We build small six-axis robots with a 3 kg payload. The wrist-bend axis needs its own servo motor, complete with holding brake, absolute encoder, timing pulley and leads.

1. Rating: 50 W; 0.16 N m at 3,000 rpm, 0.48 N m peak, 6,000 rpm maximum.
2. Our drive gives three-phase 200 V, 0.72 A continuous and 2.2 A peak.
3. The arm has a 40 mm square pad with a 30 H7 bore and two M4 threads in opposite corners, on a 46 mm circle. The pulley enters through that bore.
4. Belt: 3GT, 6 mm wide, 24-tooth pulley, belt centre 16.5 mm ahead of the pad. It pulls 76 N sideways, with up to 39 N along the shaft. Bearings: 20,000 h at 3,000 rpm.
5. The bay behind the pad is 45 mm wide, 58 mm high and 110 mm deep. Mass: 0.65 kg at most.
6. With power off the motor holds at least 0.25 N m, with no more than 2° of play at the shaft. Brake supply: 24 V, 0.3 A at most.
7. Position: 17 bits a turn. Turns are still counted on our 3.6 V battery when the 5 V supply is off. Data goes over RS-485.
8. Cogging below 2% of rated torque.
9. Separate power and signal leads, at least 150 mm long, leave toward the pulley. They end in a 2 x 3 plug at 4.5 mm pitch and a 2 x 4 plug at 3 mm. Service must be able to change either lead without soldering in the motor.
10. Surroundings: 0 to 40 °C, dust and splashes (IP54).
11. Volume: 6,000 a year. Works cost: €130 at most.

The maker is a small-motor firm with its own machining, presswork, winding and assembly. It can buy in castings, forgings, extrusions, plastics, rubber, powder metal, sheet work, circuit boards, heat treatment and plating.

---

**What the brief fixes**

The pad, the belt plane and the drive current are given. Three load cases follow.
- Running: 0.16 N m at 3,000 rpm (314 rad/s) is 50 W.
- Belt: 76 N acts 16.5 mm ahead of the flange, with 39 N along the shaft.
- Power off: 0.25 N m held with little play.

**1. Order along the shaft: pulley, bearing, motor, brake, bearing, encoder**

A brake outside the rear bearing would leave about 21 mm of brake on a free shaft end. It would also cut the bearing span from 57.8 mm to about 34 mm. Between the bearings, the belt loads the front one with 76 × (57.8 + 20.6) / 57.8 = 103 N and the rear one with 27 N. With a 34 mm span the front one would carry about 122 N.

The encoder goes last, where its disc and board can be set with the motor otherwise closed.

**2. Two housings, not one tube**

In a single tube open at the rear, the stator's seat would reach 52.5 mm deep instead of 18 mm, and the rear bearing would still need an end plate. I split the body 30.5 mm behind the flange. The front housing holds the stator and front bearing. The brake housing is filled on the bench, then centred by a spigot and held by two M3 screws.

Two opposite corners are grooved so that the M4 mounting screws can be reached. The wall between groove and stator is about 1.6 mm at its thinnest.

**3. Torque from a 35 mm stator**

- Twelve separate teeth form the ring. In a one-piece stator the 0.8 mm gaps between pole shoes are tight for a winding needle; separate teeth are wound in the open.
- Ten poles on twelve teeth give 60 small cogging steps a turn. Eight poles would give 24 larger ones. The magnets are crowned as well.
- The bore is 18 mm and the taped rotor 17.4 mm, so the air gap is 0.3 mm.
- Each phase has four coils of 120 turns in series. At 0.25 N m/A hot, 0.72 A gives 0.18 N m. Losses take an estimated 0.015 N m, which leaves 0.165 N m.
- Back EMF at 6,000 rpm is 0.27 / √3 × 628 = 98 V, well inside 200 V.

Copper heat is 3 × 0.72² × 10.8 Ω = 17 W when cold and 23 W at 115 °C. Resin round the coils and a shrink fit carry it into the housing. The 35.05 mm ring sits in a 35.00 mm bore. Aluminium outgrows steel by about 0.03 mm at 100 °C, so 0.02 mm of grip remains. A dowel clocks the ring.

**4. Belt pull and knocks on the pulley**

The front bearing is a 6900 and the rear a 696. With 103 N across and 47 N along (thrust plus preload), the front one's equivalent load is about 147 N. Against a catalogue rating of 2.7 kN that gives 34,000 h at 3,000 rpm. The rear bearing lasts far longer.

A wave washer preloads the rear bearing with 8 N. A snap ring on the shaft passes blows on the pulley into the front bearing. A shim chosen at assembly limits end play to 0.15 mm, besides the bearing's own.

The shaft is 42CrMo4. Its highest bending stress is beside the collar: 27 N × 51.4 mm / 72 mm³ = 19 MPa. Trebled for the sharp corner, it is still far below the steel's endurance of over 300 MPa. Bearings and fits set its diameters, not strength.

The pulley's flanges are 27 mm across and pass the 30 mm bore.

**5. Holding with the power off**

Six springs of 8 N press an armature against a friction disc and a fixed plate. Torque is 2 × 0.35 × 48 N × 10 mm = 0.34 N m. A permanent-magnet brake is shorter, but its release depends on a closely set coil current. Springs only need the coil to be strong enough.

The coil takes 24² / 98 = 5.9 W, or 0.25 A. Its estimated pull is 86 N when hot and at low voltage.

Play comes from two places. The square hub has 0.06 mm, or 0.9°. The armature notches have 0.1 mm at 14 mm radius, or 0.4°. The total is 1.3°.

**6. Knowing the angle, and the turns while switched off**

A resolver is tough, but it needs a steady AC supply, which would drain a battery, and a small one hardly reaches 17 bits. A complete bought encoder would use up much of the €130. I put a 19 mm glass code disc on the shaft and one board behind it. A small magnet on the shaft end lets two latches count turns on the battery.

The board stands on a plastic base, which also separates it from the motor's heat.

**7. Leads that unplug**

Phase and brake wires end in keyed plugs under the power cover. The encoder lead plugs into its board once the rear cover is off. A square collar on each jacket sits between ribs in its cover and takes pull, push and twist. Both leads run more than 170 mm to their plugs.

Earth goes to a lug on the brake housing, then through dry tie screws on serrated washers to the front housing. Its core has a loop, so it comes taut last.

**How the pieces are made at 6,000 a year**

- Housings and rear cover: die-cast A380. Milling three hollow bodies from bar, 6,000 times a year, would cost more than the casting tools. Walls are drafted; only seats, faces and holes are machined.
- Laminations: stamped and interlocked in the die.
- Insulators, encoder base and outlet covers: moulded PBT-GF30, with draft and fairly even walls.
- Rotor core and brake hub: sintered, with reamed bores.
- Shaft: turned, then ground between centres, so all seats share one axis.
- Pulley and brake yoke: turned and milled from bar. Encoder hub, balance rings and brake spacers: turned.
- Armature, fixed plate and pulley flanges: stamped; the armature is ground on both faces, the fixed plate on its friction face.
- Friction disc: hot pressed, then faced and milled in its bore.
- Outlet gaskets: die cut. Grommets and cover gasket: moulded rubber.
- Circuit boards: etched FR4. Brake springs: coiled from spring steel wire.
- Bought: bearings, seal, magnets, code disc, wire, plugs, cables, retaining rings and screws.

**Assembly**

1. Wind the teeth, close and weld the ring, and solder on the connection board.
2. Heat the front housing to 160 °C, slide in the stator along its dowel, and fill with resin.
3. Build the rotor and lead it in from behind. Fit front bearing, snap ring, shim, retaining ring, seal and pulley while the shaft's tail can rest on the press.
4. Close the brake on a gauge, screw it into its housing, and slide that over the hub.
5. Fit rear bearing, wave washer, encoder base, hub with disc, and board. Store the electrical zero.
6. Plug in the encoder lead and close the rear cover.
7. Screw down the earth lug, plug in phases and brake, and fit the outlet covers.

For service, a power lead needs only its outlet cover off. A signal lead also needs the rear cover off, and then a new side label, which is stuck across that cover's seam.

**Check against the brief**

- 0.16 N m rated: 0.165 N m estimated; to be tested.
- 0.48 N m peak: estimated at just 0.48 N m hot at 2.2 A, where saturation takes about a tenth of the torque. There is no margin; to be tested. If it falls short, the stack must grow; the bay has 12 mm to spare.
- 6,000 rpm on 200 V: met by calculation for the voltage, 98 V back EMF; running at that speed is to be tested.
- Pad, bore and belt plane: met; 40 mm flange, 30 h7 pilot, holes on 46 mm, belt centre at 9 + 7.5 = 16.5 mm.
- Bay: met; 40.2 mm wide over the labels, 51 mm high, 98 mm deep.
- Mass: met by estimate, 0.55 kg.
- Bearing life: met by calculation, 34,000 h.
- Brake: met by calculation at 0.34 N m, 1.3° and 0.25 A. The friction value is to be tested. Hub, disc and notches still need tolerances that keep the play under 2°.
- Encoder resolution and battery counting: to be tested; the board's electronic parts are not drawn. Reader, turn counter and RS-485 driver must be chosen first. The message format must be agreed with the controller.
- Cogging: estimated below 1%; to be tested.
- Leads: met for length, plugs and exchange; over 170 mm, 2 x 3 ways at 4.5 mm and 2 x 4 at 3 mm, no soldering.
- IP54: a lip seal on the shaft, gaskets under the covers and a grommet on each cable serve it; to be tested.
- 0 to 40 °C: to be tested. The winding is estimated at about 115 °C. How much of the 29 W from windings and brake the arm's pad can take must be asked of the buyer.
- Cost: not costed. Castings, sintered parts and the built-in encoder serve it. Quotes and assembly times must settle it before release.

Trade-offs I accept, and one open point:
- Thrust above the 8 N preload can shift the shaft by its end play; the encoder's reader must allow for it.
- The brake gap is only 0.12 mm, so the spacers are ground to suit.
- The housing seams and the power cover's tail screw rely on sealant.
- The rear cover holds only 5 V circuits and has no earth bond of its own. This stays open: a dry cover screw must bond it, or its separation from the 200 V be shown.

design.py (build123d, millimetres) builds the pieces and their assembly, and ends with product, the parts list, where each made piece names the folder of its shop programs. Its other words: bodies: what moves as one, the first standing still; joins: how the copies of a body hold; joints: a tree, each at 0 in the pose drawn; after: joints that move first; stops: copies that meet at the end of a range; springs: their two ends; cables: drawn only; order: each copy with the way it comes from, and how far; show: about six seconds of the product at work; part_of: the larger machine; yearly: how many are made in a year; spec: the ratings, loads, sizes and flows of such a product; drives: what moves each axis; tolerances: datums, sizes and fits that matter, by piece. Part 1 of 3:

FILE: design.py
"""Pieces on the shaft's axis are modelled along Z, with Y toward the cable outlets. A station (..._Z) is a place along that
axis, measured from the flange face toward the pulley; housings and shaft share this datum. Angles run from X toward Y."""
from math import cos, degrees, atan2, hypot, pi, radians, sin, sqrt, tan

from build123d import *


# ---- Frame
FRAME = 40
HALF = FRAME / 2
DRAFT = 0.6  # on sides and underside; a slide forms the top flat
CORNER_R, GROOVE_EDGE_R, TOP_EDGE_R = 0.8, 2.5, 0.2
GROOVE_R, SEAT_RELIEF_R = 3.5, 3.9  # the grooves clear two M4 screws; their seats are milled
FLANGE_Z, GROOVE_STEP_Z, SEAM_Z, PARTING_Z, BAND_Z, COVER_Z, END_Z = -8.5, -14, -30.5, -61, -65, -72, -98
PARTING_STEP = 0.1  # the brake housing's last length is a little slimmer, which leaves a line all round
MOUNT_PCD, MOUNT_HOLE_D, MOUNT_ANGLES = 46, 4.3, (135, 315)  # standard 40 mm servo flange
MOUNT_XY = MOUNT_PCD / 2 / sqrt(2)
PILOT_D, PILOT_Z = 30, 2.5  # standard 40 mm servo pilot, 30 h7
BOSS_D, BOSS_Z = 26, 4.5
LEAD_IN, EDGE = 0.4, 0.3
TAP_DRILL = {2: 1.6, 2.5: 2.05, 3: 2.5}
PITCH = {2: 0.4, 2.5: 0.45, 3: 0.5}
CLEAR = {2: 2.3, 2.5: 2.8, 3: 3.4}

# ---- Bearings and seal: (bore, outside, width, outside of the inner ring)
FRONT_BEARING, REAR_BEARING = (10, 22, 6, 13.8), (6, 15, 5, 8.9)
CLIP_GROOVE_D, CLIP_GROOVE_W, CLIP_T = 23, 1.1, 1  # DIN 472, 22 x 1
SNAP_GROOVE_D, SNAP_RING_D = 9.6, 12.2  # a ring on the shaft takes blows on the pulley into the front bearing
FRONT_BEARING_Z = -CLIP_GROOVE_W - FRONT_BEARING[2]
SHIM_ID, SHIM_T = 16, CLIP_GROOVE_W - CLIP_T  # DIN 988, chosen in steps of 0.05 so that the retaining ring just goes in
LIP_D, LIP_Z = 19, -8.3
SEAL_W, SEAL_Z, SEAL_OVERSIZE = 4, 0.3, 0.15
REAR_BEARING_Z = -64.4  # it floats between the brake's back and the wave washer
WAVE_GAP, WAVE_FREE, WAVE_T, WAVE_OD, WAVE_ID = 0.6, 1.2, 0.15, 14.6, 11.8  # 8 N of preload, with the bearings' play taken up
FRONT_SEAT_D, REAR_SEAT_D = FRONT_BEARING[1] + 0.01, REAR_BEARING[1] + 0.01  # JS6 on these sizes, a slip fit: only the inner rings, which turn, are tight

# ---- Inside of the housings
POCKET_Z, POCKET_IN_R, POCKET_OUT_R, POCKET_DRAFT = -3.5, 13.4, 16.3, 3
SPIGOT_L, SPIGOT_PLAY = 1.5, 0.03
BRAKE_BORE_D, BRAKE_SEAT_Z = 33, -59
REAR_BOSS_D, REAR_BOSS_Z = 19, -66.5
TIE_SPOTS = [(15.5, 15.5), (-15.5, -15.5)]
TIE_L, TIE_SEAT_Z, TIE_TAP, TIE_DRILL = 35, -60, 6.5, 8
TIE_BORE_D, TIE_MOUTH_D, TIE_HEAD_D = 3.6, 5, 6
TIE_WASHER = (3.2, 5.5, 0.45)  # serrated: the dry tie screws carry the earth across the sealed seam
WINDOW_Z, WINDOW_W, LOBE_Z, LOBE_W, WINDOW_R = (-26, -41), 17, -51, 7.2, 2  # open through the spigot, so that both headers slide in
SLIDE_DRAFT = 2
FILL_Z = -9.5

# ---- Stator: 12 teeth, 4 coils a phase, star; 0.27 N m/A cold, 0.25 hot
TEETH, LAYERS, SHEET = 12, 32, 0.5
COIL_TURNS, COIL_WIRE = 120, 0.212
STATOR_D, STATOR_BORE_D, SHRINK_FIT = 35, 18, 0.05  # the housing goes on at 160 C, and is still 0.02 tight at 100 C
STACK = LAYERS * SHEET
STACK_FRONT_Z = -12.5
STACK_REAR_Z, STACK_MID_Z = STACK_FRONT_Z - STACK, STACK_FRONT_Z - STACK / 2
TOOTH_PITCH, WELDED_LAYERS, WELD_GROOVE_R = 360 / TEETH, (4, 12, 19, 27), 0.4
TOOTH_W, SHOE_W, SHOE_X, YOKE_X, TONGUE_R, TONGUE_AT = 2.4, 3.9, 9.6, 15.3, 0.3, 16.5
DIMPLE_D, DIMPLE_H, DIMPLE_SPOTS = 1, 0.25, [(10.6, 0), (15.6, 0)]  # they interlock each stack in the die
STATOR_PIN_D, STATOR_PIN_L, STATOR_PIN_Z, KEY_SLOT_W, KEY_SLOT_X = 2, 3, -27, 2.1, 16.9  # a pin in the top tooth's back clocks the stator
LINER_T, LINER_L, END_T, CHEEK_X, CHEEK_H, CHEEK_IN_W, CHEEK_OUT_W = 0.65, 1.2, 0.8, 14.35, 3.5, 5, 7.6
BRIDGE_LAP = 0.25  # the insulator's bridge overhangs the tooth, and keeps film and wire off the sheets' edges
CHEEK_PAD_T = 0.25  # it thickens the inner cheek over the pole shoe, outside the winding's room
FILM_T, FILM_LAP, COIL_GAP = 0.05, 2, 0.15  # film wraps each side of a coil, and stands out of both ends of the slot
PIN_AF, PIN_D = 0.4, 0.5  # the corners of the square terminal pins bite into round holes
PIN_L, PIN_X, PIN_Y, PIN_FLOOR, PIN_WRAP_D, PIN_WRAP_L = 4.5, 15, 1.25, 0.7, 0.9, 0.6
PIN_POST_X, PIN_POST_W, PIN_POST_H = 15.75, 4.6, 2.7
PIN_R, PIN_ANGLE = hypot(PIN_X, PIN_Y), degrees(atan2(PIN_Y, PIN_X))
RING_OD, RING_ID, RING_T, PIN_HOLE_D, TAB_W, TAB_Y = 32.3, 18.4, 1, 0.8, 13, 20
RING_Z = STACK_REAR_Z - CHEEK_H - RING_T
RESIN_T = 1.2  # over both faces of the connection board
RESIN_BORE_D, RESIN_OD, RESIN_Z, RESIN_RIM = STATOR_BORE_D + 0.1, BRAKE_BORE_D - 0.3, RING_Z - RESIN_T, 0.8

# ---- Headers in the wire window, each with the nose and the head of its plug: (across, along the axis, high)
PHASE_HEADER, PHASE_NOSE, PHASE_HEAD_H, PHASE_HEADER_Y = (13, 4.5, 6), (11, 2.5, 4), 4.7, 16.5
PHASE_PITCH, PHASE_PIN_D, PHASE_PIN_L, PHASE_PIN_Y, PHASE_HOLE_D, PHASE_WIRE_H = 3.96, 1, 1.5, 17.5, 1.3, 2
BRAKE_HEADER, BRAKE_NOSE, BRAKE_HEAD_H, BRAKE_HEADER_Y, BRAKE_PITCH = (5.9, 4.5, 6), (4.5, 2.5, 5), 2.3, 13, 2
PLUG_KEY = (1.5, 0.5)

# ---- Rotor: 10 poles, 0.3 mm air gap. Crowned magnets over 12 slots keep the cogging under 1% of the rated torque
POLES, CORE_AF, MAGNET_W, MAGNET_D, CROWN_R, WRAP_T = 10, 13, 4, 17.1, 6, 0.15
BALANCE_D, BALANCE_T = 16, 2
PRESS, BEARING_PRESS = 0.02, 0.005
PULLEY_SEAT_D, COLLAR_D, CORE_SEAT_D, NECK_D, HUB_SEAT_D, BRAKE_NECK_D, ENCODER_SEAT_D = 8, 12, 9, 8.8, 8, 7.8, 5
SHAFT_NOSE_Z, SHOULDER_Z, ENCODER_HUB_Z, SHAFT_TAIL_Z = 20.5, 9, -69.5, -76.5
SEAL_LEAD, SEAL_LEAD_L, CENTRE_DEPTH = 0.4, 1.2, 1.8  # the taper behind the pulley leads the seal's lip on; 60 degree centres in both ends
COLLAR_Z, CORE_SEAT_Z = STACK_FRONT_Z + BALANCE_T, STACK_REAR_Z - BALANCE_T - 0.5
KEY_W, KEY_L, KEY_DEPTH, KEY_Z, KEYWAY_TO = 2, 8, 1.2, 15, 5  # DIN 6885 A, 2 x 2 x 8
FLAT_DEPTH, FLAT_L, SET_SCREW_Z = 0.4, 3.4, -73.7

# ---- Pulley: 3GT, 24 teeth, for a 6 mm belt
PULLEY_TEETH, BELT_PITCH, PITCH_LINE = 24, 3, 0.38
PULLEY_OD = PULLEY_TEETH * BELT_PITCH / pi - 2 * PITCH_LINE
GAP_DEPTH, GAP_R, TIP_R = 1.14, 0.87, 0.2
PULLEY_HUB_D, PULLEY_HUB_L, PULLEY_FACE = 13, 3.3, 6.4
RIM_OD, RIM_ID, RIM_T, RIM_FLAT_D, RIM_FLARE = 27, 18, 0.6, 22.4, 0.5
RIM_SEAT_D, STAKE_D, STAKE_T = RIM_ID - 0.04, 18.7, 0.4  # collars staked over the flanges
TEETH_FROM = PULLEY_HUB_L + STAKE_T + RIM_T
TEETH_TO = TEETH_FROM + PULLEY_FACE
PULLEY_L = TEETH_TO + RIM_T + STAKE_T

# ---- Brake: 2 faces x 0.35 x 10 mm x 6 springs of 8 N = 0.34 N m; the 24 V, 6 W coil pulls 86 N when hot and 10% low
YOKE_D, YOKE_L, YOKE_BORE_D = 32.9, 14.5, 9
COIL_POCKET_ID, COIL_POCKET_OD, COIL_POCKET_DEPTH, POTTING_T, COIL_WASHER_T = 16, 23, 12, 0.3, 0.25
BRAKE_PCD, BRAKE_SCREW_ANGLES, BRAKE_MOUNT_ANGLES = 28, (30, 150, 270), (90, 210, 330)
SPRING_ANGLES = [a + side * 30 for a in BRAKE_SCREW_ANGLES for side in (-1, 1)]
SPRING_D, SPRING_WIRE, SPRING_COILS, SPRING_FREE, SPRING_POCKET_D, SPRING_POCKET_DEPTH = 3, 0.45, 8, 9.7, 3.2, 7
LEAD_SLOT_W, LEAD_SLOT_DEPTH = BRAKE_HEADER[0] + 0.2, BRAKE_HEADER[1] + POTTING_T  # the coil's header is potted in here
AIR_GAP, ARMATURE_D, ARMATURE_T, DISC_D, DISC_T = 0.12, 32, 2, 24, 3  # the spacers are ground to suit armature and disc, to 0.03
PLATE_D, PLATE_BORE_D, PLATE_HOLE_D, PLATE_T = 32.8, 16, 2.2, 1.2
SPACER_D, SPACER_BORE_D, SPACER_EDGE, SPACER_L, NOTCH_W = 3.5, 2.1, 0.15, AIR_GAP + ARMATURE_T + DISC_T, 3.6
HUB_AF, HUB_R, HUB_L, HUB_PLAY = 11.4, 1.8, 4.5, 0.06  # with the notches' play, 1.3 degrees of backlash
HUB_LEAD, HUB_LAND, DISC_LEAD = 0.45, 0.15, 0.5  # together they catch 1.1; the spacers let the disc float 0.5
YOKE_TAP, YOKE_DRILL = 5.4, 6.4
BRAKE_SCREW_L, BRAKE_MOUNT_L, BRAKE_MOUNT_BORE_D, BRAKE_MOUNT_SINK = 10, 8, 4.3, 2.3
YOKE_FACE_Z = BRAKE_SEAT_Z + YOKE_L
ARMATURE_Z = YOKE_FACE_Z + AIR_GAP
DISC_Z, PLATE_Z = ARMATURE_Z + ARMATURE_T, YOKE_FACE_Z + SPACER_L
HUB_Z = DISC_Z + 0.4  # clear of the armature at any end play
COIL_Z, BRAKE_HEADER_Z = YOKE_FACE_Z - COIL_POCKET_DEPTH + COIL_WASHER_T, YOKE_FACE_Z - LEAD_SLOT_DEPTH + BRAKE_HEADER[1] / 2

BASE_WALL, BASE_FLOOR, CUP_D, CUP_BORE_D, CUP_T, CUP_PLAY = 2, 2, 22.4, 11, 1.5, 0.16
BEAD_W, BEAD_T, BEAD_FITTED, BEAD_PROUD = 1.2, 1, 0.8, 0.2  # a rubber gasket lies in a rebate round the band's rear edge
CUP_FLOOR_Z, WAVE_SEAT_Z = REAR_BOSS_Z - 0.3, REAR_BEARING_Z - WAVE_GAP
BASE_SCREW_R, BASE_SCREW_ANGLES, BASE_SCREW_L, BASE_TAP, BASE_DRILL = 13.8, (0, 120, 240), 5, 3.7, 4.4
POST_R, POST_ANGLES, POST_D, POST_HOLE_D, POST_HOLE_DEPTH, POST_CORE_D = 12.5, (60, 180, 300), 4.4, 1.7, 6.5, 2.4
BOARD_Z, BOARD_D, BOARD_T, BOARD_HOLE_D, BOARD_SCREW_L = -80.5, 30, 1.6, 2.6, 6.5  # the play in its holes centres the board on the disc
BOARD_RELIEF_R = 4.3  # it stays 0.9 clear of the rear cover's columns
ENCODER_HUB_D, ENCODER_HUB_L, DISC_SEAT_D, DISC_SEAT_T = 10, 7.5, 14, 1
CODE_DISC_D, CODE_BORE_D, CODE_DISC_T, COUNT_MAGNET_T = 19, 8, 1, 1.5
HUB_NOSE_D = CODE_BORE_D - 0.04
HEADER_Y, HEADER, LEAD_PLUG, HEADER_PITCH = 4.5, (10.75, 4.25, 4.05), (8.75, 3, 5), 1.25  # JST GH, 6 ways
COVER_WALL, COVER_END_T, COVER_EDGE_R, COVER_CORNER_R, COVER_CORE_DRAFT = 2, 2.5, 0.7, 4.5, 1.5
COVER_SPOTS = [(16.5, 8.5), (-16.5, -8.5)]
COLUMN_D, DOWEL_D, DOWEL_PLAY, DOWEL_L = 6.4, 4.7, 0.3, 1.2
COVER_SCREW_L, COVER_SINK, COVER_SINK_D, COVER_TAP, COVER_DRILL = 35, 2, 4.9, 4.8, 5.6
RIB_W, RIB_Y, RIB_Z = 5.6, 14.6, -79
SIGNAL_WINDOW_Z, SIGNAL_WINDOW_W = (-86.5, -92.5), 10.6  # the encoder's lead plug passes through

# ---- Cable outlets: X is the station, Z the height over the gasket
GASKET_T, GASKET_FITTED, GASKET_WEB = 1, 0.75, 3.05
FOOT_W, FOOT_PLAY = 4.2, 0.2  # the screws clamp each cover on feet, which leave its gasket squeezed by a quarter
GASKET_NOTCH_W = FOOT_W + 2 * FOOT_PLAY
OUTLET_WALL, OUTLET_DRAFT, OUTLET_BOSS_D, OUTLET_SCREW_L = 1.4, 1, 6.8, 10
OUTLET_WASHER = (2.2, 5, 0.3)  # ISO 7089, M2
GROMMET_RIM, GROMMET_L, GROMMET_STEP, GROMMET_SQUEEZE = 0.9, 2.6, 0.6, 0.25
GROMMET_NOSE_L = OUTLET_WALL + 0.1
CABLE_RIB_T, STOP_T, STOP_L, STOP_PLAY = 1, 0.7, 2.2, 0.15  # a square collar on each jacket lies between two ribs: it takes pull, push and twist
STOP_BACK = OUTLET_WALL + GROMMET_L + CABLE_RIB_T + STOP_PLAY
ANCHOR_L = STOP_L + 2 * (STOP_PLAY + CABLE_RIB_T)
POWER_CABLE_D, POWER_FRONT, POWER_TAPER, POWER_TAIL, POWER_W, POWER_TAIL_W = 7, -19, -48, -60.5, 24.4, 8.4
POWER_H, POWER_LEDGE, POWER_STEP_X, POWER_STEP_Y, POWER_TAIL_STEP = 10.2, 6.35, -26.7, 6.1, -53.2
POWER_SCREWS = [(-23.5, 8.7), (-23.5, -8.7), (-56.3, 0)]
POWER_TAP, POWER_DRILL = 3.2, 3.8
EARTH_SPOT, EARTH_SCREW_L, LUG_T, LUG_L, LUG_ANGLE = (-44, -6.5), 5, 0.5, 6.5, 55
LOCK_WASHER = (2.7, 5.5, 0.4)  # DIN 6798 A, M2.5
SIGNAL_CABLE_D, SIGNAL_FRONT, SIGNAL_TAIL, SIGNAL_W, SIGNAL_TAIL_R = 6, -75.5, -95.6, 23, 6.5
SIGNAL_H, SIGNAL_LEDGE, SIGNAL_RECESS_W = 9.1, 5.7, 6.2
SIGNAL_SCREWS = [(-82, 8.5), (-82, -8.5)]
SIGNAL_TAP, SIGNAL_DRILL = 3.9, 4.5
LABEL_T, SIDE_LABEL, NAMEPLATE = 0.1, (-15.5, -86, -15, 2.5), (-5, -40, -6, 15)  # stations from and to, heights from and to

# ---- Cable ends: (length, width, height)
POWER_PLUG, POWER_PLUG_PITCH = (25.5, 11, 14.5), 4.5
SIGNAL_PLUG, SIGNAL_PLUG_PITCH = (17.5, 13.4, 7.2), 3
CONTACT_D, CONTACT_FROM = 1.7, 3
SUPPRESSOR_L, SUPPRESSOR_D, SPLICE_L, SPLICE_D = 48.5, 5.4, 26.5, 3.2
POWER_SLEEVE_L, SIGNAL_SLEEVE_L, SLEEVE_T, TIE_W, TIE_T = 14, 21, 0.6, 2.5, 0.9
CORE_D, SIGNAL_CORE_D = 1.2, 0.8

BOTTOM = (Align.CENTER, Align.CENTER, Align.MIN)
TOP = (Align.CENTER, Align.CENTER, Align.MAX)


# ================================================================ Shared features
def polar(radius, angle):
    return radius * cos(radians(angle)), radius * sin(radians(angle))


def circle_of(radius, angles):
    return [polar(radius, a) for a in angles]


def lean(length, angle=DRAFT):
    """How far a drafted wall moves over a length."""
    return abs(length) * tan(radians(angle))


def round_off(sketch, points, radius):
    """Fillets the corners of the open sketch that lie nearest the points."""
    fillet([sketch.vertices().sort_by_distance((x, y, 0))[0] for x, y in points], radius)


def half_section(points, rounded=(), radius=0.8):
    """A turned outline from (radius, z) corners, ready to revolve."""
    with BuildSketch(Plane.XZ) as section:
        clockwise = sum(a[0] * b[1] - b[0] * a[1] for a, b in zip(points, points[1:] + points[:1])) < 0
        Polygon(*(points[::-1] if clockwise else points), align=None)
        if rounded:
            round_off(section, [points[k] for k in rounded], radius)
    return section.sketch


def ring_section(bore, outside, length, inner=0.0, outer=0.0):
    """Half section of a ring on z = 0, with its bore and its outside chamfered at both ends."""
    a, b = bore / 2, outside / 2
    out = [(b - outer, 0), (b, outer), (b, length - outer), (b - outer, length)] if outer else [(b, 0), (b, length)]
    inside = [(a + inner, length), (a, length - inner), (a, inner), (a + inner, 0)] if inner else [(a, length), (a, 0)]
    return half_section(out + inside)


def blind_hole(size, tapped, drilled):
    """A tapped blind hole that runs from z = 0 toward -z and ends in the drill's point."""
    r = TAP_DRILL[size] / 2
    with BuildPart() as hole:
        revolve(half_section([(0, 1), (size / 2, 1), (size / 2, -tapped), (r, -tapped), (r, -drilled), (0, -drilled - r / tan(radians(70)))]), Axis.Z)
    return hole.part


def from_top(spots):
    """Places on the top face, given as (station, across), with z pointing out of it."""
    return [Plane(origin=(across, HALF, station), z_dir=(0, 1, 0)).location for station, across in spots]


def from_behind(spots, station):
    """Places on a face that looks to the rear, with z pointing out of it."""
    return [Location((x, y, station), (180, 0, 0)) for x, y in spots]


def frame_section(station, inset, groove_r=GROOVE_R, top_inset=0.0, edge_r=GROOVE_EDGE_R, top_edge_r=TOP_EDGE_R):
    """The body's outline: a square with a screw groove in two opposite corners."""
    side, top, wall = HALF - inset, HALF - top_inset, MOUNT_XY - groove_r - inset
    with BuildSketch(Plane.XY.offset(station)) as section:
        with Locations((-side, -side)):
            Rectangle(2 * side, side + top, align=Align.MIN)
        round_off(section, [(side, top), (-side, -side)], CORNER_R)
        if groove_r:
            with Locations((-wall - HALF / 2, wall + HALF / 2), (wall + HALF / 2, -wall - HALF / 2)):
                RectangleRounded(HALF, HALF, groove_r + inset, mode=Mode.SUBTRACT)
            round_off(section, [(-side, wall), (wall, -side), (side, -wall)], edge_r)
            round_off(section, [(-wall, top)], top_edge_r)
        else:
            round_off(section, [(-side, top), (side, -side)], CORNER_R)
    return section.sketch


def frame_length(first, last, parting, groove_r=GROOVE_R, step=0.0):
    """The body between two stations, drafted away from the die's parting."""
    with BuildPart() as length:
        loft([frame_section(z, step + lean(z - parting), groove_r, step) for z in (first, last)], ruled=True)
    return length.part


def frame_room(mouth, floor, wall, draft):
    """The room inside an even wall, narrowing from its mouth."""
    insets = ((mouth, wall), (floor, wall + lean(floor - mouth, draft)))
    with BuildPart() as room:
        loft([frame_section(z, i, top_inset=i, edge_r=CORNER_R, top_edge_r=CORNER_R) for z, i in insets], ruled=True)
    return room.part


def top_window(stations, width, lobe=None, depth=7):
    """A wire opening through the top wall, drafted for the slide that forms it."""
    with BuildPart() as window:
        with BuildSketch(Plane(origin=(0, HALF, 0), x_dir=(1, 0, 0), z_dir=(0, -1, 0))) as outline:
            with Locations((0, sum(stations) / 2)):
                RectangleRounded(width, stations[0] - stations[1], WINDOW_R)
            if lobe:
                with Locations((0, (stations[1] + WINDOW_R + lobe) / 2)):
                    RectangleRounded(LOBE_W, stations[1] + WINDOW_R - lobe, WINDOW_R * 0.9)
                round_off(outline, [(-LOBE_W / 2, stations[1]), (LOBE_W / 2, stations[1])], 1)
        extrude(amount=depth, taper=SLIDE_DRAFT)
    return window.part


# ================================================================ Housings
def front_housing_skin(rear=SEAM_Z):
    with BuildPart() as skin:
        add(frame_length(0, FLANGE_Z, 0, groove_r=0))
        add(frame_length(FLANGE_Z, rear, 0))
    return skin.part


def front_pocket():
    """The cast room for the coil ends, round the bearing boss."""
    boss_r = POCKET_IN_R - lean(LIP_Z - POCKET_Z, POCKET_DRAFT)
    wall_r = POCKET_OUT_R + lean(STACK_FRONT_Z - 1 - POCKET_Z, POCKET_DRAFT)
    return half_section([(0, LIP_Z), (boss_r, LIP_Z), (POCKET_IN_R, POCKET_Z), (POCKET_OUT_R, POCKET_Z),
                         (wall_r, STACK_FRONT_Z - 1), (0, STACK_FRONT_Z - 1)], rounded=(1, 2, 3))


def make_front_housing():
    seat, groove, pilot, boss, bore = FRONT_SEAT_D / 2, CLIP_GROOVE_D / 2, PILOT_D / 2, BOSS_D / 2, STATOR_D / 2
    with BuildPart() as housing:
        add(front_housing_skin())
        revolve(half_section([(0, 0), (pilot, 0), (pilot, PILOT_Z - EDGE), (pilot - EDGE, PILOT_Z), (boss, PILOT_Z),
                              (boss, BOSS_Z - EDGE), (boss - EDGE, BOSS_Z), (0, BOSS_Z)]), Axis.Z)
        revolve(front_pocket(), Axis.Z, mode=Mode.SUBTRACT)
        # Seal seat, ring groove, bearing seat and its lip
        revolve(half_section([(0, BOSS_Z), (seat + LEAD_IN, BOSS_Z), (seat, BOSS_Z - LEAD_IN), (seat, 0), (groove, 0),
                              (groove, -CLIP_GROOVE_W), (seat, -CLIP_GROOVE_W), (seat, FRONT_BEARING_Z),
                              (LIP_D / 2, FRONT_BEARING_Z), (LIP_D / 2, LIP_Z - 1), (0, LIP_Z - 1)]), Axis.Z, mode=Mode.SUBTRACT)
        # Stator seat
        revolve(half_section([(0, STACK_FRONT_Z), (bore, STACK_FRONT_Z), (bore, SEAM_Z + EDGE), (bore + EDGE, SEAM_Z), (0, SEAM_Z)]),
                Axis.Z, mode=Mode.SUBTRACT)
        with BuildSketch(Plane.XY.offset(GROOVE_STEP_Z)):
            with Locations(circle_of((MOUNT_XY - SEAT_RELIEF_R + HALF / 2) * sqrt(2), MOUNT_ANGLES)):
                RectangleRounded(HALF, HALF, SEAT_RELIEF_R)
        extrude(amount=FLANGE_Z - GROOVE_STEP_Z, mode=Mode.SUBTRACT)
        with Locations(circle_of(MOUNT_PCD / 2, MOUNT_ANGLES)):
            Cylinder(MOUNT_HOLE_D / 2, -FLANGE_Z, align=TOP, mode=Mode.SUBTRACT)
        with Locations(from_behind(TIE_SPOTS, SEAM_Z)):
            add(blind_hole(3, TIE_TAP, TIE_DRILL), mode=Mode.SUBTRACT)
        with Locations(from_top(POWER_SCREWS[:2])):
            add(blind_hole(2, POWER_TAP, POWER_DRILL), mode=Mode.SUBTRACT)
        with Locations(from_top([(FILL_Z, 0)])):  # the stator's resin is filled in here
            Cylinder(3 / 2, 5, align=TOP, mode=Mode.SUBTRACT)
        with Locations(from_top([(STATOR_PIN_Z, 0)])):  # H7 for the m6 pin, which the power gasket covers
            Cylinder(STATOR_PIN_D / 2, STATOR_PIN_L, align=TOP, mode=Mode.SUBTRACT)
    return housing.part


def brake_housing_skin(front=SEAM_Z, rear=BAND_Z):
    with BuildPart() as skin:
        add(frame_length(front, PARTING_Z, PARTING_Z))
        add(frame_length(PARTING_Z, rear, PARTING_Z, step=PARTING_STEP))
    return skin.part


def tie_screw_way():
    """The cored way of a tie screw and the recess for its head."""
    head = TIE_HEAD_D / 2
    with BuildPart() as way:
        revolve(half_section([(0, SEAM_Z + 1), (TIE_MOUTH_D / 2, SEAM_Z + 1), (TIE_BORE_D / 2, TIE_SEAT_Z), (head, TIE_SEAT_Z),
                              (head + lean(BAND_Z - 1 - TIE_SEAT_Z, 3), BAND_Z - 1), (0, BAND_Z - 1)]), Axis.Z)
    return way.part


def make_brake_housing():
    spigot, bore, seat, boss = (STATOR_D - SPIGOT_PLAY) / 2, BRAKE_BORE_D / 2, REAR_SEAT_D / 2, REAR_BOSS_D / 2
    nose = SEAM_Z + SPIGOT_L
    with BuildPart() as housing:
        add(brake_housing_skin())
        revolve(half_section([(0, nose), (spigot - EDGE, nose), (spigot, nose - EDGE), (spigot, SEAM_Z), (0, SEAM_Z)]), Axis.Z)
        revolve(half_section([(0, BAND_Z), (boss, BAND_Z), (boss, REAR_BOSS_Z + EDGE), (boss - EDGE, REAR_BOSS_Z), (0, REAR_BOSS_Z)]), Axis.Z)
        # Brake seat and rear bearing seat
        revolve(half_section([(0, nose), (bore + EDGE, nose), (bore, nose - EDGE), (bore, BRAKE_SEAT_Z), (seat, BRAKE_SEAT_Z),
                              (seat, REAR_BOSS_Z + EDGE), (seat + EDGE, REAR_BOSS_Z), (0, REAR_BOSS_Z)]), Axis.Z, mode=Mode.SUBTRACT)
        add(top_window(WINDOW_Z, WINDOW_W, LOBE_Z), mode=Mode.SUBTRACT)
        with Locations(TIE_SPOTS):
            add(tie_screw_way(), mode=Mode.SUBTRACT)
        with Locations(from_behind(circle_of(BRAKE_PCD / 2, BRAKE_MOUNT_ANGLES), BAND_Z)):
            CounterBoreHole(CLEAR[2] / 2, BRAKE_MOUNT_BORE_D / 2, BRAKE_MOUNT_SINK, BRAKE_SEAT_Z - BAND_Z)
        with Locations(from_behind(circle_of(BASE_SCREW_R, BASE_SCREW_ANGLES), BAND_Z)):
            add(blind_hole(2, BASE_TAP, BASE_DRILL), mode=Mode.SUBTRACT)
        with Locations(from_behind(COVER_SPOTS, BAND_Z)):
            add(blind_hole(2.5, COVER_TAP, COVER_DRILL), mode=Mode.SUBTRACT)
        with Locations(from_top(POWER_SCREWS[2:])):
            Cylinder(2 / 2, 5, align=TOP, mode=Mode.SUBTRACT)
        with Locations(from_top([EARTH_SPOT])):
            Cylinder(2.5 / 2, 7, align=TOP, mode=Mode.SUBTRACT)
    return housing.part


def bead_opening(station):
    return frame_section(station, BEAD_W, top_inset=BEAD_W, edge_r=GROOVE_EDGE_R - BEAD_W, top_edge_r=CORNER_R)


def encoder_base_skin():
    """The land inside the gasket's rebate stops the rear cover."""
    rebate = COVER_Z + BEAD_FITTED
    with BuildPart() as skin:
        loft([frame_section(z, lean(z - rebate), top_inset=lean(z - rebate)) for z in (BAND_Z, rebate)], ruled=True)
        extrude(bead_opening(COVER_Z), amount=BEAD_FITTED)
    return skin.part


def make_cover_gasket():
    with BuildPart() as gasket:
        extrude(frame_section(0, 0, top_inset=-BEAD_PROUD), amount=BEAD_T)
        extrude(bead_opening(0), amount=BEAD_T, mode=Mode.SUBTRACT)
    return gasket.part


def base_cup():
    """The groove that centres the encoder base on the bearing boss; the ring inside it backs the wave washer."""
    seat, ring = (REAR_BOSS_D + CUP_PLAY) / 2, WAVE_OD / 2
    with BuildPart() as cup:
        revolve(half_section([(ring, WAVE_SEAT_Z), (seat + LEAD_IN, BAND_Z), (seat, BAND_Z - LEAD_IN), (seat, CUP_FLOOR_Z), (ring, CUP_FLOOR_Z)]), Axis.Z)
    return cup.part


def post_core():
    """Hollows a board post from the front, up to a web under the screw's hole."""
    with BuildPart() as core:
        depth = BAND_Z - BOARD_Z - POST_HOLE_DEPTH - CUP_T
        Cone(POST_CORE_D / 2 - lean(depth, 1), POST_CORE_D / 2, depth, align=TOP)
    return core.part


def make_encoder_base():
    """The black band: it carries the encoder's board and keeps the motor's heat from it."""
    floor, back = BAND_Z - BASE_FLOOR, CUP_FLOOR_Z - CUP_T
    with BuildPart() as base:
        add(encoder_base_skin())
        add(frame_room(COVER_Z, floor, BASE_WALL, 1), mode=Mode.SUBTRACT)
        with Locations((0, 0, floor)):
            Cone(CUP_D / 2 - lean(floor - back, 3), CUP_D / 2, floor - back, align=TOP)
        with Locations(from_behind(circle_of(POST_R, POST_ANGLES), floor)):
            Cone(POST_D / 2 + lean(floor - BOARD_Z), POST_D / 2, floor - BOARD_Z, align=BOTTOM)
        with Locations(from_behind(COVER_SPOTS, floor)):
            columns = Cone(COLUMN_D / 2, COLUMN_D / 2 - lean(floor - COVER_Z, 1), floor - COVER_Z, align=BOTTOM, mode=Mode.PRIVATE)
        add(columns & encoder_base_skin())
        with Locations(from_behind(COVER_SPOTS, COVER_Z)):  # hollow dowels locate the cover
            Cylinder((DOWEL_D - DOWEL_PLAY) / 2, DOWEL_L, align=BOTTOM)
        with Locations(from_behind(COVER_SPOTS, BAND_Z)):
            Cylinder(CLEAR[2.5] / 2, BAND_Z - COVER_Z + DOWEL_L, align=BOTTOM, mode=Mode.SUBTRACT)
        add(base_cup(), mode=Mode.SUBTRACT)
        with Locations((0, 0, BAND_Z)):
            Hole(CUP_BORE_D / 2)
            with Locations(circle_of(BASE_SCREW_R, BASE_SCREW_ANGLES)):
                Hole(CLEAR[2] / 2)
            with Locations(circle_of(POST_R, POST_ANGLES)):
                add(post_core(), mode=Mode.SUBTRACT)
        with Locations(from_behind(circle_of(POST_R, POST_ANGLES), BOARD_Z)):
            Cylinder(POST_HOLE_D / 2, POST_HOLE_DEPTH, align=TOP, mode=Mode.SUBTRACT)
    return base.part


def rear_cover_skin():
    corner = HALF * sqrt(2)
    with BuildPart() as skin:
        loft([frame_section(COVER_Z, 0), frame_section(END_Z, lean(END_Z - COVER_Z), top_edge_r=CORNER_R)], ruled=True)
        fillet(skin.edges().group_by(Axis.Z)[0], COVER_EDGE_R)
        # The two full corners are rounded off toward the end
        revolve(half_section([(0, END_Z - 0.1), (corner, END_Z - 0.1), (corner, BAND_Z), (0, BAND_Z)], rounded=(1,), radius=COVER_CORNER_R),
                Axis.Z, mode=Mode.INTERSECT)
    return skin.part


def rear_cover_room():
    """The inside of the rear cover, with two screw columns and two ribs under the outlet's screws."""
    floor = END_Z + COVER_END_T
    with BuildPart() as room:
        add(frame_room(COVER_Z, floor, COVER_WALL, COVER_CORE_DRAFT))
        with Locations(from_behind(COVER_SPOTS, COVER_Z)):
            Cone(COLUMN_D / 2, COLUMN_D / 2 + lean(floor - COVER_Z, 1), COVER_Z - floor, align=BOTTOM, mode=Mode.SUBTRACT)
        with BuildSketch(Plane.XY.offset(floor)):
            with Locations((SIGNAL_SCREWS[0][1], RIB_Y + HALF / 2)):
                RectangleRounded(RIB_W, HALF + 0.8, 1.6)
            with Locations((SIGNAL_SCREWS[1][1] - RIB_W / 2, RIB_Y + HALF / 2)):  # this one runs into the groove's wall
                RectangleRounded(2 * RIB_W, HALF + 0.8, 1.6)
        extrude(amount=RIB_Z - floor, taper=COVER_CORE_DRAFT, mode=Mode.SUBTRACT)
    return room.part


def cover_sinks():
    """Recesses for the cover screws' heads, open to the side faces."""
    with BuildPart() as sinks:
        with BuildSketch(Plane.XY.offset(END_Z + COVER_SINK)):
            with Locations([(x + 2 * x / abs(x), y) for x, y in COVER_SPOTS]):
                SlotCenterToCenter(4, COVER_SINK_D)
        extrude(amount=-COVER_SINK - 1, taper=-5)
    return sinks.part


def make_rear_cover():
    with BuildPart() as cover:
        add(rear_cover_skin())
        add(rear_cover_room(), mode=Mode.SUBTRACT)
        add(top_window(SIGNAL_WINDOW_Z, SIGNAL_WINDOW_W, depth=3), mode=Mode.SUBTRACT)
        add(cover_sinks(), mode=Mode.SUBTRACT)
        with Locations([(x, y, COVER_Z) for x, y in COVER_SPOTS]):
            CounterBoreHole(CLEAR[2.5] / 2, DOWEL_D / 2, DOWEL_L + 0.3)
        with Locations(from_top(SIGNAL_SCREWS)):
            add(blind_hole(2, SIGNAL_TAP, SIGNAL_DRILL), mode=Mode.SUBTRACT)
    return cover.part


# ================================================================ Stator
def lamination_outline():
    """One tooth along X, with a tongue on one seam, a groove on the other and a key slot in its back."""
    seam, back = TOOTH_PITCH / 2, (STATOR_D + SHRINK_FIT) / 2
    with BuildSketch() as outline:
        Circle(back)
        Polygon((0, 0), polar(FRAME, -seam), polar(FRAME, seam), align=None, mode=Mode.INTERSECT)
        Rectangle(2 * YOKE_X, FRAME, mode=Mode.SUBTRACT)
        with Locations((SHOE_X, 0)):
            Rectangle(YOKE_X - SHOE_X, TOOTH_W, align=(Align.MIN, Align.CENTER))
            Rectangle(2, SHOE_W, align=(Align.MAX, Align.CENTER))
        Circle(STATOR_BORE_D / 2, mode=Mode.SUBTRACT)
        with Locations((KEY_SLOT_X, 0)):
            RectangleRounded(2, KEY_SLOT_W, SHEET / 2, align=(Align.MIN, Align.CENTER), mode=Mode.SUBTRACT)
        round_off(outline, [(x, side * y / 2) for x, y in ((YOKE_X, TOOTH_W), (SHOE_X, TOOTH_W), (SHOE_X, SHOE_W)) for side in (-1, 1)], SHEET / 2)
        round_off(outline, circle_of(back, (-seam, seam)), WELD_GROOVE_R)  # the weld spots lie below the fit
        with Locations(polar(TONGUE_AT, seam)):
            Circle(TONGUE_R - 0.01)
        with Locations(polar(TONGUE_AT, -seam)):
            Circle(TONGUE_R, mode=Mode.SUBTRACT)
    return outline.sketch


def make_lamination():
    """Its two half-sheared pegs press into the pits of the next sheet."""
    with BuildPart() as lamination:
        extrude(lamination_outline(), amount=SHEET)
        with Locations(DIMPLE_SPOTS):
            Cylinder((DIMPLE_D + PRESS) / 2, SHEET + DIMPLE_H, align=BOTTOM)
            Cylinder(DIMPLE_D / 2, DIMPLE_H, align=BOTTOM, mode=Mode.SUBTRACT)
    return lamination.part


def make_end_lamination():
    """Every 32nd sheet is pierced in place of its pegs, which parts one stack from the next."""
    with BuildPart() as lamination:
        extrude(lamination_outline(), amount=SHEET)
        with Locations(DIMPLE_SPOTS):
            Hole(DIMPLE_D / 2)
    return lamination.part


def make_insulator():
    """An end of a tooth's coil former: it sits on the stack at z = 0, with short legs in the corners of both slots and a post for two terminal pins."""
    tooth = TOOTH_W / 2
    with BuildPart() as insulator:
        with BuildSketch() as cheeks:
            with Locations((SHOE_X, 0)):
                Rectangle(LINER_T, CHEEK_IN_W, align=(Align.MIN, Align.CENTER))
                Rectangle(CHEEK_PAD_T, SHOE_W, align=(Align.MAX, Align.CENTER))
            with Locations((YOKE_X, 0)):
                Rectangle(YOKE_X - CHEEK_X, CHEEK_OUT_W, align=(Align.MAX, Align.CENTER))
        extrude(amount=CHEEK_H, taper=DRAFT)
        with BuildSketch():
            with Locations(((SHOE_X + YOKE_X) / 2, 0)):
                Rectangle(YOKE_X - SHOE_X - LINER_T, 2 * (tooth + BRIDGE_LAP))
        extrude(amount=END_T)
        with BuildSketch() as liners:
            add(cheeks.sketch)
            Rectangle(FRAME, TOOTH_W, mode=Mode.SUBTRACT)
            Rectangle(2 * SHOE_X, FRAME, mode=Mode.SUBTRACT)
            round_off(liners, [(x, side * tooth) for x in (SHOE_X, YOKE_X) for side in (-1, 1)], 0.3)
        extrude(amount=LINER_L, dir=(0, 0, -1), taper=DRAFT)
        with BuildSketch():
            with Locations((PIN_X, 0)):
                Rectangle(PIN_POST_X - PIN_X, PIN_POST_W, align=(Align.MIN, Align.CENTER))
        extrude(amount=PIN_POST_H, taper=DRAFT)
        with Locations((PIN_X, 0, PIN_POST_H)):  # the wire ends are wrapped in this notch; the board rests on the cheek beside it
            Box(3, PIN_POST_W, CHEEK_H, align=BOTTOM, mode=Mode.SUBTRACT)
        with Locations([(PIN_X, side * PIN_Y, PIN_FLOOR) for side in (-1, 1)]):
            Cylinder(PIN_D / 2, PIN_POST_H, align=BOTTOM, mode=Mode.SUBTRACT)
    return insulator.part


COIL_X = (SHOE_X + LINER_T + FILM_T, CHEEK_X - FILM_T)
COIL_INSIDE_W, COIL_INSIDE_L = TOOTH_W + 2 * (BRIDGE_LAP + FILM_T), STACK + 2 * END_T


def coil_side(x):
    """How far a coil reaches from its tooth's middle."""
    return x * tan(radians(TOOTH_PITCH / 2)) - COIL_GAP / 2


def make_slot_liner():
    """Film round one side of a coil, through the whole slot. Its flaps are lapped over the wound coil; drawn as a closed sleeve"""
    with BuildPart() as liner:
        with BuildSketch():
            for grow, mode in ((FILM_T, Mode.ADD), (0, Mode.SUBTRACT)):
                near, far, floor = COIL_X[0] - grow, COIL_X[1] + grow, COIL_INSIDE_W / 2 - grow
                Polygon((near, floor), (far, floor), (far, coil_side(far) + grow), (near, coil_side(near) + grow), align=None, mode=mode)
        extrude(amount=STACK / 2 + FILM_LAP, both=True)
        with Locations([(0, 0, end * (COIL_INSIDE_L + FILM_LAP) / 2) for end in (-1, 1)]):  # the wire turns over the insulators here
            Box(FRAME, COIL_INSIDE_W, FILM_LAP, mode=Mode.SUBTRACT)
    return liner.part


def make_coil():
    """Wound in layers, 2.7 ohms; the wire fills 79% of this outline; drawn as one body with both ends wrapped round their pins"""
    post = STACK / 2 + PIN_POST_H
    with BuildPart() as coil:
        for x in COIL_X:
            build = coil_side(x) - COIL_INSIDE_W / 2
            with BuildSketch(Plane.YZ.offset(x)):
                RectangleRounded(COIL_INSIDE_W + 2 * build, COIL_INSIDE_L + 2 * build, build + 0.4)
        loft(ruled=True)
        Box(FRAME, COIL_INSIDE_W, COIL_INSIDE_L, mode=Mode.SUBTRACT)
        with Locations([(0, side * PIN_Y, post) for side in (-1, 1)]):
            with Locations((PIN_X, 0)):
                Box(PIN_X - COIL_X[1] + 0.2, 0.2, 0.2, align=(Align.MAX, Align.CENTER, Align.MIN))
                Cylinder(PIN_WRAP_D / 2, PIN_WRAP_L, align=BOTTOM)
                Cylinder(PIN_D / 2, PIN_WRAP_L, align=BOTTOM, mode=Mode.SUBTRACT)
    return coil.part


def make_terminal_pin(length=PIN_L):
    with BuildPart() as pin:
        Box(PIN_AF, PIN_AF, length, align=BOTTOM)
        chamfer(pin.edges().filter_by(Axis.Z, reverse=True), PIN_AF / 3)
    return pin.part


PIN_SPOTS = [circle_of(PIN_R, (k * TOOTH_PITCH - PIN_ANGLE, k * TOOTH_PITCH + PIN_ANGLE)) for k in range(TEETH)]  # start and end of each coil
PHASE_SPOTS = [(k * PHASE_PITCH, PHASE_PIN_Y) for k in (1, 0, -1)]  # U, V, W


def connection_outline():
    """A ring, with a tab that carries the phase header up into the wire window."""
    with BuildSketch() as outline:
        Circle(RING_OD / 2)
        Rectangle(TAB_W, TAB_Y, align=(Align.CENTER, Align.MIN))
        fillet([v for v in outline.vertices() if v.Y > 1], 1)
        Circle(RING_ID / 2, mode=Mode.SUBTRACT)
    return outline.sketch


def make_connection_board():
    with BuildPart() as board:
        extrude(connection_outline(), amount=RING_T)
        with Locations([spot for pair in PIN_SPOTS for spot in pair]):
            Hole(PIN_HOLE_D / 2)
        with Locations(PHASE_SPOTS):
            Hole(PHASE_HOLE_D / 2)
    return board.part


def keyed_nose(size, tight=0.0):
    """What a plug puts into its header, from z = 0 down."""
    with BuildPart() as nose:
        Box(size[0] + 2 * tight, *size[1:], align=TOP)
        with Locations((0, size[1] / 2)):
            Box(PLUG_KEY[0], 2 * PLUG_KEY[1], size[2], align=TOP)
    return nose.part


def keyed_header(size, nose):
    with BuildPart() as header:
        Box(*size, align=BOTTOM)
        with Locations((0, 0, size[2])):
            add(keyed_nose(nose), mode=Mode.SUBTRACT)
    return header.part


def keyed_plug(size, nose, head_h):
    """Its head stands on the header's mouth at z = 0."""
    with BuildPart() as plug:
        Box(*size[:2], head_h, align=BOTTOM)
        add(keyed_nose(nose, PRESS))
    return plug.part


def make_phase_header():
    """Its three pins leave sideways, into the connection board."""
    with BuildPart() as header:
        add(keyed_header(PHASE_HEADER, PHASE_NOSE))
        with BuildSketch(Plane.XZ.offset(PHASE_HEADER[1] / 2)):
            with Locations([(x, y - PHASE_HEADER_Y) for x, y in PHASE_SPOTS]):
                Circle(PHASE_PIN_D / 2)
        extrude(amount=PHASE_PIN_L)
    return header.part


def make_phase_plug():
    """The cores enter its front face, straight from the jacket."""
    with BuildPart() as plug:
        add(keyed_plug(PHASE_HEADER, PHASE_NOSE, PHASE_HEAD_H))
        with BuildSketch(Plane.XZ):
            with Locations([(x, PHASE_WIRE_H) for x, _ in PHASE_SPOTS]):
                Circle(CORE_D / 2 + 0.1)
        extrude(amount=PHASE_HEADER[1], mode=Mode.SUBTRACT)
    return plug.part


def coil_ends():
    """The room that coil ends and cheeks, with their gates, take at one end of the stack."""
    with BuildPart() as ends:
        with BuildSketch():
            Circle(RING_OD / 2)
            RegularPolygon(SHOE_X - CHEEK_PAD_T, TEETH, major_radius=False, rotation=TOOTH_PITCH / 2, mode=Mode.SUBTRACT)
        extrude(amount=CHEEK_H)
    return ends.part

def make_front_resin():
    """One pouring under vacuum, on a mandrel, fills slots and both ends; only the two end caps are drawn"""
    with BuildPart() as resin:
        revolve(front_pocket(), Axis.Z)
        Hole(RESIN_BORE_D / 2)
        split(bisect_by=Plane.XY.offset(STACK_FRONT_Z))
        with Locations((0, 0, STACK_FRONT_Z)):
            add(coil_ends(), mode=Mode.SUBTRACT)
    return resin.part


def make_rear_resin():
    """It buries the connection board with its tab and all its pins; only the phase header comes out."""
    with BuildPart() as resin:
        with BuildSketch(Plane.XY.offset(RESIN_Z)):
            Rectangle(TAB_W + 2 * RESIN_RIM, TAB_Y + RESIN_RIM, align=(Align.CENTER, Align.MIN))
        extrude(amount=RING_T + 2 * RESIN_T)
        with Locations((0, 0, RESIN_Z)):
            Cylinder(RESIN_OD / 2, STACK_REAR_Z - RESIN_Z, align=BOTTOM)
            Cylinder(RESIN_BORE_D / 2, STACK_REAR_Z - RESIN_Z, align=BOTTOM, mode=Mode.SUBTRACT)
        with Locations((0, 0, STACK_REAR_Z - CHEEK_H)):
            add(coil_ends(), mode=Mode.SUBTRACT)
        with Locations((0, 0, RING_Z)):
            add(extrude(connection_outline(), amount=RING_T, mode=Mode.PRIVATE), mode=Mode.SUBTRACT)
            with Locations([spot for pair in PIN_SPOTS for spot in pair]):
                Cylinder(PIN_HOLE_D / 2, PIN_FLOOR + PIN_L - CHEEK_H - RING_T, align=TOP, mode=Mode.SUBTRACT)
            with Locations(PHASE_SPOTS):
                Cylinder(PHASE_HOLE_D / 2, PHASE_PIN_L, align=BOTTOM, mode=Mode.SUBTRACT)
            with Locations((0, PHASE_HEADER_Y + PHASE_HEADER[2] / 2)):
                Box(PHASE_HEADER[0], PHASE_HEADER[2], PHASE_HEADER[1], align=TOP, mode=Mode.SUBTRACT)
    return resin.part


# ================================================================ Rotor
# Steps of the shaft from the collar outward: (diameter, station where the step ends)
SHAFT_FRONT = [(FRONT_BEARING[0] + BEARING_PRESS, SHOULDER_Z), (PULLEY_SEAT_D + PRESS, SHAFT_NOSE_Z)]
SHAFT_REAR = [(CORE_SEAT_D + PRESS, CORE_SEAT_Z), (NECK_D, HUB_Z + HUB_L), (HUB_SEAT_D + PRESS, HUB_Z - 0.5),
              (BRAKE_NECK_D, REAR_BEARING_Z + REAR_BEARING[2]), (REAR_BEARING[0] + BEARING_PRESS, ENCODER_HUB_Z), (ENCODER_SEAT_D - 0.01, SHAFT_TAIL_Z)]


def shaft_side(steps, start):
    """The corners of one side of the shaft, from the collar to its end; each step has a lead-in."""
    corners, way = [], 1 if steps[0][1] > start else -1
    for (d, end), after in zip(steps, [s[0] for s in steps[1:]] + [0]):
        lead = min(EDGE, (d - after) / 4)
        lead, length = (SEAL_LEAD, SEAL_LEAD_L) if end == SHOULDER_Z else (lead, lead if lead == EDGE else 3 * lead)
        corners += [(d / 2, start), (d / 2, end - way * length), (d / 2 - lead, end)]
        start = end
    return corners


def make_shaft():
    front, rear = shaft_side(SHAFT_FRONT, FRONT_BEARING_Z), shaft_side(SHAFT_REAR, COLLAR_Z)
    centre = lean(CENTRE_DEPTH, 30)
    with BuildPart() as shaft:
        revolve(half_section([(0, SHAFT_TAIL_Z + CENTRE_DEPTH), (centre, SHAFT_TAIL_Z), *rear[::-1], (COLLAR_D / 2, COLLAR_Z), (COLLAR_D / 2, FRONT_BEARING_Z),
                              *front, (centre, SHAFT_NOSE_Z), (0, SHAFT_NOSE_Z - CENTRE_DEPTH)]), Axis.Z)
        with Locations((0, 0, -CLIP_GROOVE_W)):
            add(make_ring(SNAP_GROOVE_D, SNAP_RING_D, CLIP_GROOVE_W), mode=Mode.SUBTRACT)
        with BuildSketch(Plane.YZ.offset(PULLEY_SEAT_D / 2 - KEY_DEPTH)):
            with Locations((0, KEY_Z)):
                SlotOverall(KEY_L, KEY_W, rotation=90)
        extrude(amount=KEY_W, mode=Mode.SUBTRACT)
        with Locations((ENCODER_SEAT_D / 2 - FLAT_DEPTH, 0, SET_SCREW_Z)):
            Box(1, ENCODER_SEAT_D, FLAT_L, align=(Align.MIN, Align.CENTER, Align.CENTER), mode=Mode.SUBTRACT)
    return shaft.part


def core_outline():
    with BuildSketch() as outline:
        RegularPolygon(CORE_AF / 2, POLES, major_radius=False, rotation=180 / POLES)
        fillet(outline.vertices(), 0.4)
    return outline.sketch


def make_rotor_core():
    with BuildPart() as core:
        extrude(core_outline(), amount=STACK)
        Hole(CORE_SEAT_D / 2)
        chamfer(core.edges().filter_by(GeomType.CIRCLE).group_by(SortBy.RADIUS)[-1].sort_by(Axis.Z)[-1], EDGE)
    return core.part


def make_magnet():
    with BuildPart() as magnet:
        with BuildSketch():
            with Locations((CORE_AF / 2, 0)):
                Rectangle(MAGNET_D, MAGNET_W, align=(Align.MIN, Align.CENTER))
            with Locations((MAGNET_D / 2 - CROWN_R, 0)):
                Circle(CROWN_R, mode=Mode.INTERSECT)
        extrude(amount=STACK)
    return magnet.part


def make_ring(bore, outside, length, inner=0.0, outer=0.0):
    with BuildPart() as ring:
        revolve(ring_section(bore, outside, length, inner, outer), Axis.Z)
    return ring.part


def make_magnet_wrap():
    """Drawn taut over the magnets' crowns."""
    between_crowns = (MAGNET_D / 2 - CROWN_R) * cos(pi / POLES) + CROWN_R
    with BuildPart() as wrap:
        for grow, mode in ((WRAP_T, Mode.ADD), (0, Mode.SUBTRACT)):
            with BuildSketch() as outline:
                RegularPolygon(between_crowns + grow, POLES, major_radius=False)
                fillet(outline.vertices(), CROWN_R + grow)
            extrude(amount=STACK, mode=mode)
    return wrap.part


def make_balance_ring():
    return make_ring(CORE_SEAT_D, BALANCE_D, BALANCE_T, EDGE, EDGE)


def make_key():
    with BuildPart() as key:
        with BuildSketch(Plane.YZ):
            SlotOverall(KEY_L, KEY_W, rotation=90)
        extrude(amount=KEY_W)
    return key.part


def pulley_outline():
    """The toothed outline: round-bottomed gaps for a 3GT belt, with rounded tips."""
    with BuildSketch() as outline:
        Circle(PULLEY_OD / 2)
        with PolarLocations(PULLEY_OD / 2 - GAP_DEPTH + GAP_R + 1, PULLEY_TEETH):
            SlotCenterToCenter(2, 2 * GAP_R, mode=Mode.SUBTRACT)
        fillet([v for v in outline.vertices() if hypot(v.X, v.Y) > PULLEY_OD / 2 - 0.01], TIP_R)
    return outline.sketch


def make_pulley(stake_d=STAKE_D, hub_l=PULLEY_HUB_L, length=PULLEY_L):
    """With both collars staked over the flanges; before staking they are narrower and longer."""
    hub, seat, stake, bore = PULLEY_HUB_D / 2, RIM_SEAT_D / 2, stake_d / 2, PULLEY_SEAT_D / 2
    rear, front = TEETH_FROM - RIM_T, TEETH_TO + RIM_T
    with BuildPart() as pulley:
        revolve(half_section([(bore + EDGE, 0), (hub - LEAD_IN, 0), (hub, LEAD_IN), (hub, hub_l), (stake, hub_l), (stake, rear),
                              *([(seat, rear), (seat, front)] if stake > seat else []), (stake, front), (stake, length),
                              (bore + EDGE, length), (bore, length - EDGE), (bore, EDGE)]), Axis.Z)
        with BuildSketch(Plane.XY.offset(TEETH_FROM)):
            add(pulley_outline())
            Circle(hub, mode=Mode.SUBTRACT)
        extrude(amount=PULLEY_FACE)
        Box(KEYWAY_TO, KEY_W, length, align=(Align.MIN, Align.CENTER, Align.MIN), mode=Mode.SUBTRACT)
    return pulley.part


RIM_FACE = [(RIM_ID / 2, 0), (RIM_FLAT_D / 2, 0), (RIM_OD / 2, RIM_FLARE)]  # the side toward the belt


def make_pulley_flange():
    with BuildPart() as flange:
        revolve(half_section(RIM_FACE + [(r, z + RIM_T) for r, z in RIM_FACE[::-1]]), Axis.Z)
    return flange.part


# ================================================================ Brake
def make_brake_yoke():
    with BuildPart() as yoke:
        revolve(ring_section(YOKE_BORE_D, YOKE_D, YOKE_L, EDGE, EDGE), Axis.Z)
        with BuildSketch(Plane.XY.offset(YOKE_L)):
            Circle(COIL_POCKET_OD / 2)
            Circle(COIL_POCKET_ID / 2, mode=Mode.SUBTRACT)
        extrude(amount=-COIL_POCKET_DEPTH, mode=Mode.SUBTRACT)
        with Locations((0, 0, YOKE_L)):
            with Locations(circle_of(BRAKE_PCD / 2, SPRING_ANGLES)):
                Hole(SPRING_POCKET_D / 2, SPRING_POCKET_DEPTH)
            with Locations(circle_of(BRAKE_PCD / 2, BRAKE_SCREW_ANGLES)):
                add(blind_hole(2, YOKE_TAP, YOKE_DRILL), mode=Mode.SUBTRACT)
            with Locations((0, BRAKE_PCD / 2)):  # the seat of the coil's header
                Box(LEAD_SLOT_W, 8, LEAD_SLOT_DEPTH, align=TOP, mode=Mode.SUBTRACT)
        with Locations(from_behind(circle_of(BRAKE_PCD / 2, BRAKE_MOUNT_ANGLES), 0)):
            add(blind_hole(2, YOKE_TAP, YOKE_DRILL), mode=Mode.SUBTRACT)
    return yoke.part


BRAKE_COIL = (COIL_POCKET_ID + 2 * POTTING_T, COIL_POCKET_OD - 2 * POTTING_T, COIL_POCKET_DEPTH - 3 * POTTING_T)


def coil_terminals(d, first, last):
    """Two rods that run outward from the brake coil, between two radii."""
    with BuildPart() as rods:
        with BuildSketch(Plane.ZX.offset(first)):
            with Locations([(BRAKE_HEADER_Z - COIL_Z, side * BRAKE_PITCH / 2) for side in (-1, 1)]):
                Circle(d / 2)
        extrude(amount=last - first)
    return rods.part


def make_brake_coil():
    """1230 turns of self-bonding wire, 98 ohms, taped; drawn as one body with both ends wrapped round the header's pins"""
    outside = BRAKE_COIL[1] / 2
    with BuildPart() as coil:
        revolve(ring_section(*BRAKE_COIL), Axis.Z)
        add(coil_terminals(PIN_WRAP_D, outside - EDGE, BRAKE_HEADER_Y - PIN_WRAP_L))
        add(coil_terminals(PIN_D, outside, BRAKE_HEADER_Y), mode=Mode.SUBTRACT)
    return coil.part


def make_coil_washer():
    """It keeps the brake coil off the floor of its pocket."""
    with BuildPart() as washer:
        Cylinder(COIL_POCKET_OD / 2 - 0.1, COIL_WASHER_T, align=BOTTOM)
        Hole(COIL_POCKET_ID / 2 + 0.1)
    return washer.part


def make_coil_potting():
    """It fills the pocket and the slot up to the header, and buries both joints."""
    with BuildPart() as potting:
        revolve(ring_section(COIL_POCKET_ID, COIL_POCKET_OD, COIL_POCKET_DEPTH - COIL_WASHER_T - POTTING_T), Axis.Z)
        with Locations((0, BRAKE_HEADER_Y, BRAKE_HEADER_Z - COIL_Z)):
            Box(LEAD_SLOT_W, BRAKE_HEADER_Y - COIL_POCKET_OD / 2 + 1, BRAKE_HEADER[1], align=(Align.CENTER, Align.MAX, Align.CENTER))
        revolve(ring_section(*BRAKE_COIL), Axis.Z, mode=Mode.SUBTRACT)
        add(coil_terminals(PIN_WRAP_D, BRAKE_COIL[1] / 2 - EDGE, BRAKE_HEADER_Y), mode=Mode.SUBTRACT)
    return potting.part


BRAKE_WAYS = [(side * BRAKE_PITCH / 2, 0) for side in (-1, 1)]
BRAKE_TAIL_L = BRAKE_HEADER_Y - BRAKE_COIL[1] / 2


def make_brake_header():
    with BuildPart() as header:
        add(keyed_header(BRAKE_HEADER, BRAKE_NOSE))
        with Locations(BRAKE_WAYS):
            Hole(PIN_D / 2)
    return header.part


def make_brake_contact():
    """A pin from the coil, through the header, into the plug."""
    return make_terminal_pin(BRAKE_TAIL_L + BRAKE_HEADER[2])


def make_brake_plug():
    with BuildPart() as plug:
        add(keyed_plug(BRAKE_HEADER, BRAKE_NOSE, BRAKE_HEAD_H))
        with Locations(BRAKE_WAYS):
            Hole(PIN_D / 2)
            Cylinder(CORE_D / 2 + 0.1, BRAKE_HEAD_H, align=BOTTOM, mode=Mode.SUBTRACT)
    return plug.part


def make_brake_spring():
    return make_ring(SPRING_D - 2 * SPRING_WIRE, SPRING_D, SPRING_POCKET_DEPTH + AIR_GAP)


def armature_outline():
    with BuildSketch() as outline:
        Circle(ARMATURE_D / 2)
        with PolarLocations(BRAKE_PCD / 2 + 2, len(BRAKE_SCREW_ANGLES), BRAKE_SCREW_ANGLES[0]):
            SlotCenterToCenter(4, NOTCH_W, mode=Mode.SUBTRACT)
        fillet([v for v in outline.vertices() if hypot(v.X, v.Y) > ARMATURE_D / 2 - 0.01 and abs(v.Y) > 0.01], 1)
    return outline.sketch


def make_armature():
    with BuildPart() as armature:
        extrude(armature_outline(), amount=ARMATURE_T)
        Hole(YOKE_BORE_D / 2)
    return armature.part


def make_friction_disc(stock=0.0):
    """As pressed, its square bore has stock for the mill."""
    square = HUB_AF + HUB_PLAY - 2 * stock
    with BuildPart() as disc:
        with BuildSketch():
            Circle(DISC_D / 2)
            RectangleRounded(square, square, HUB_R - stock, mode=Mode.SUBTRACT)
        extrude(amount=DISC_T)
        chamfer(disc.faces().sort_by(Axis.Z)[-1].inner_wires()[0].edges(), DISC_LEAD + stock)
    return disc.part
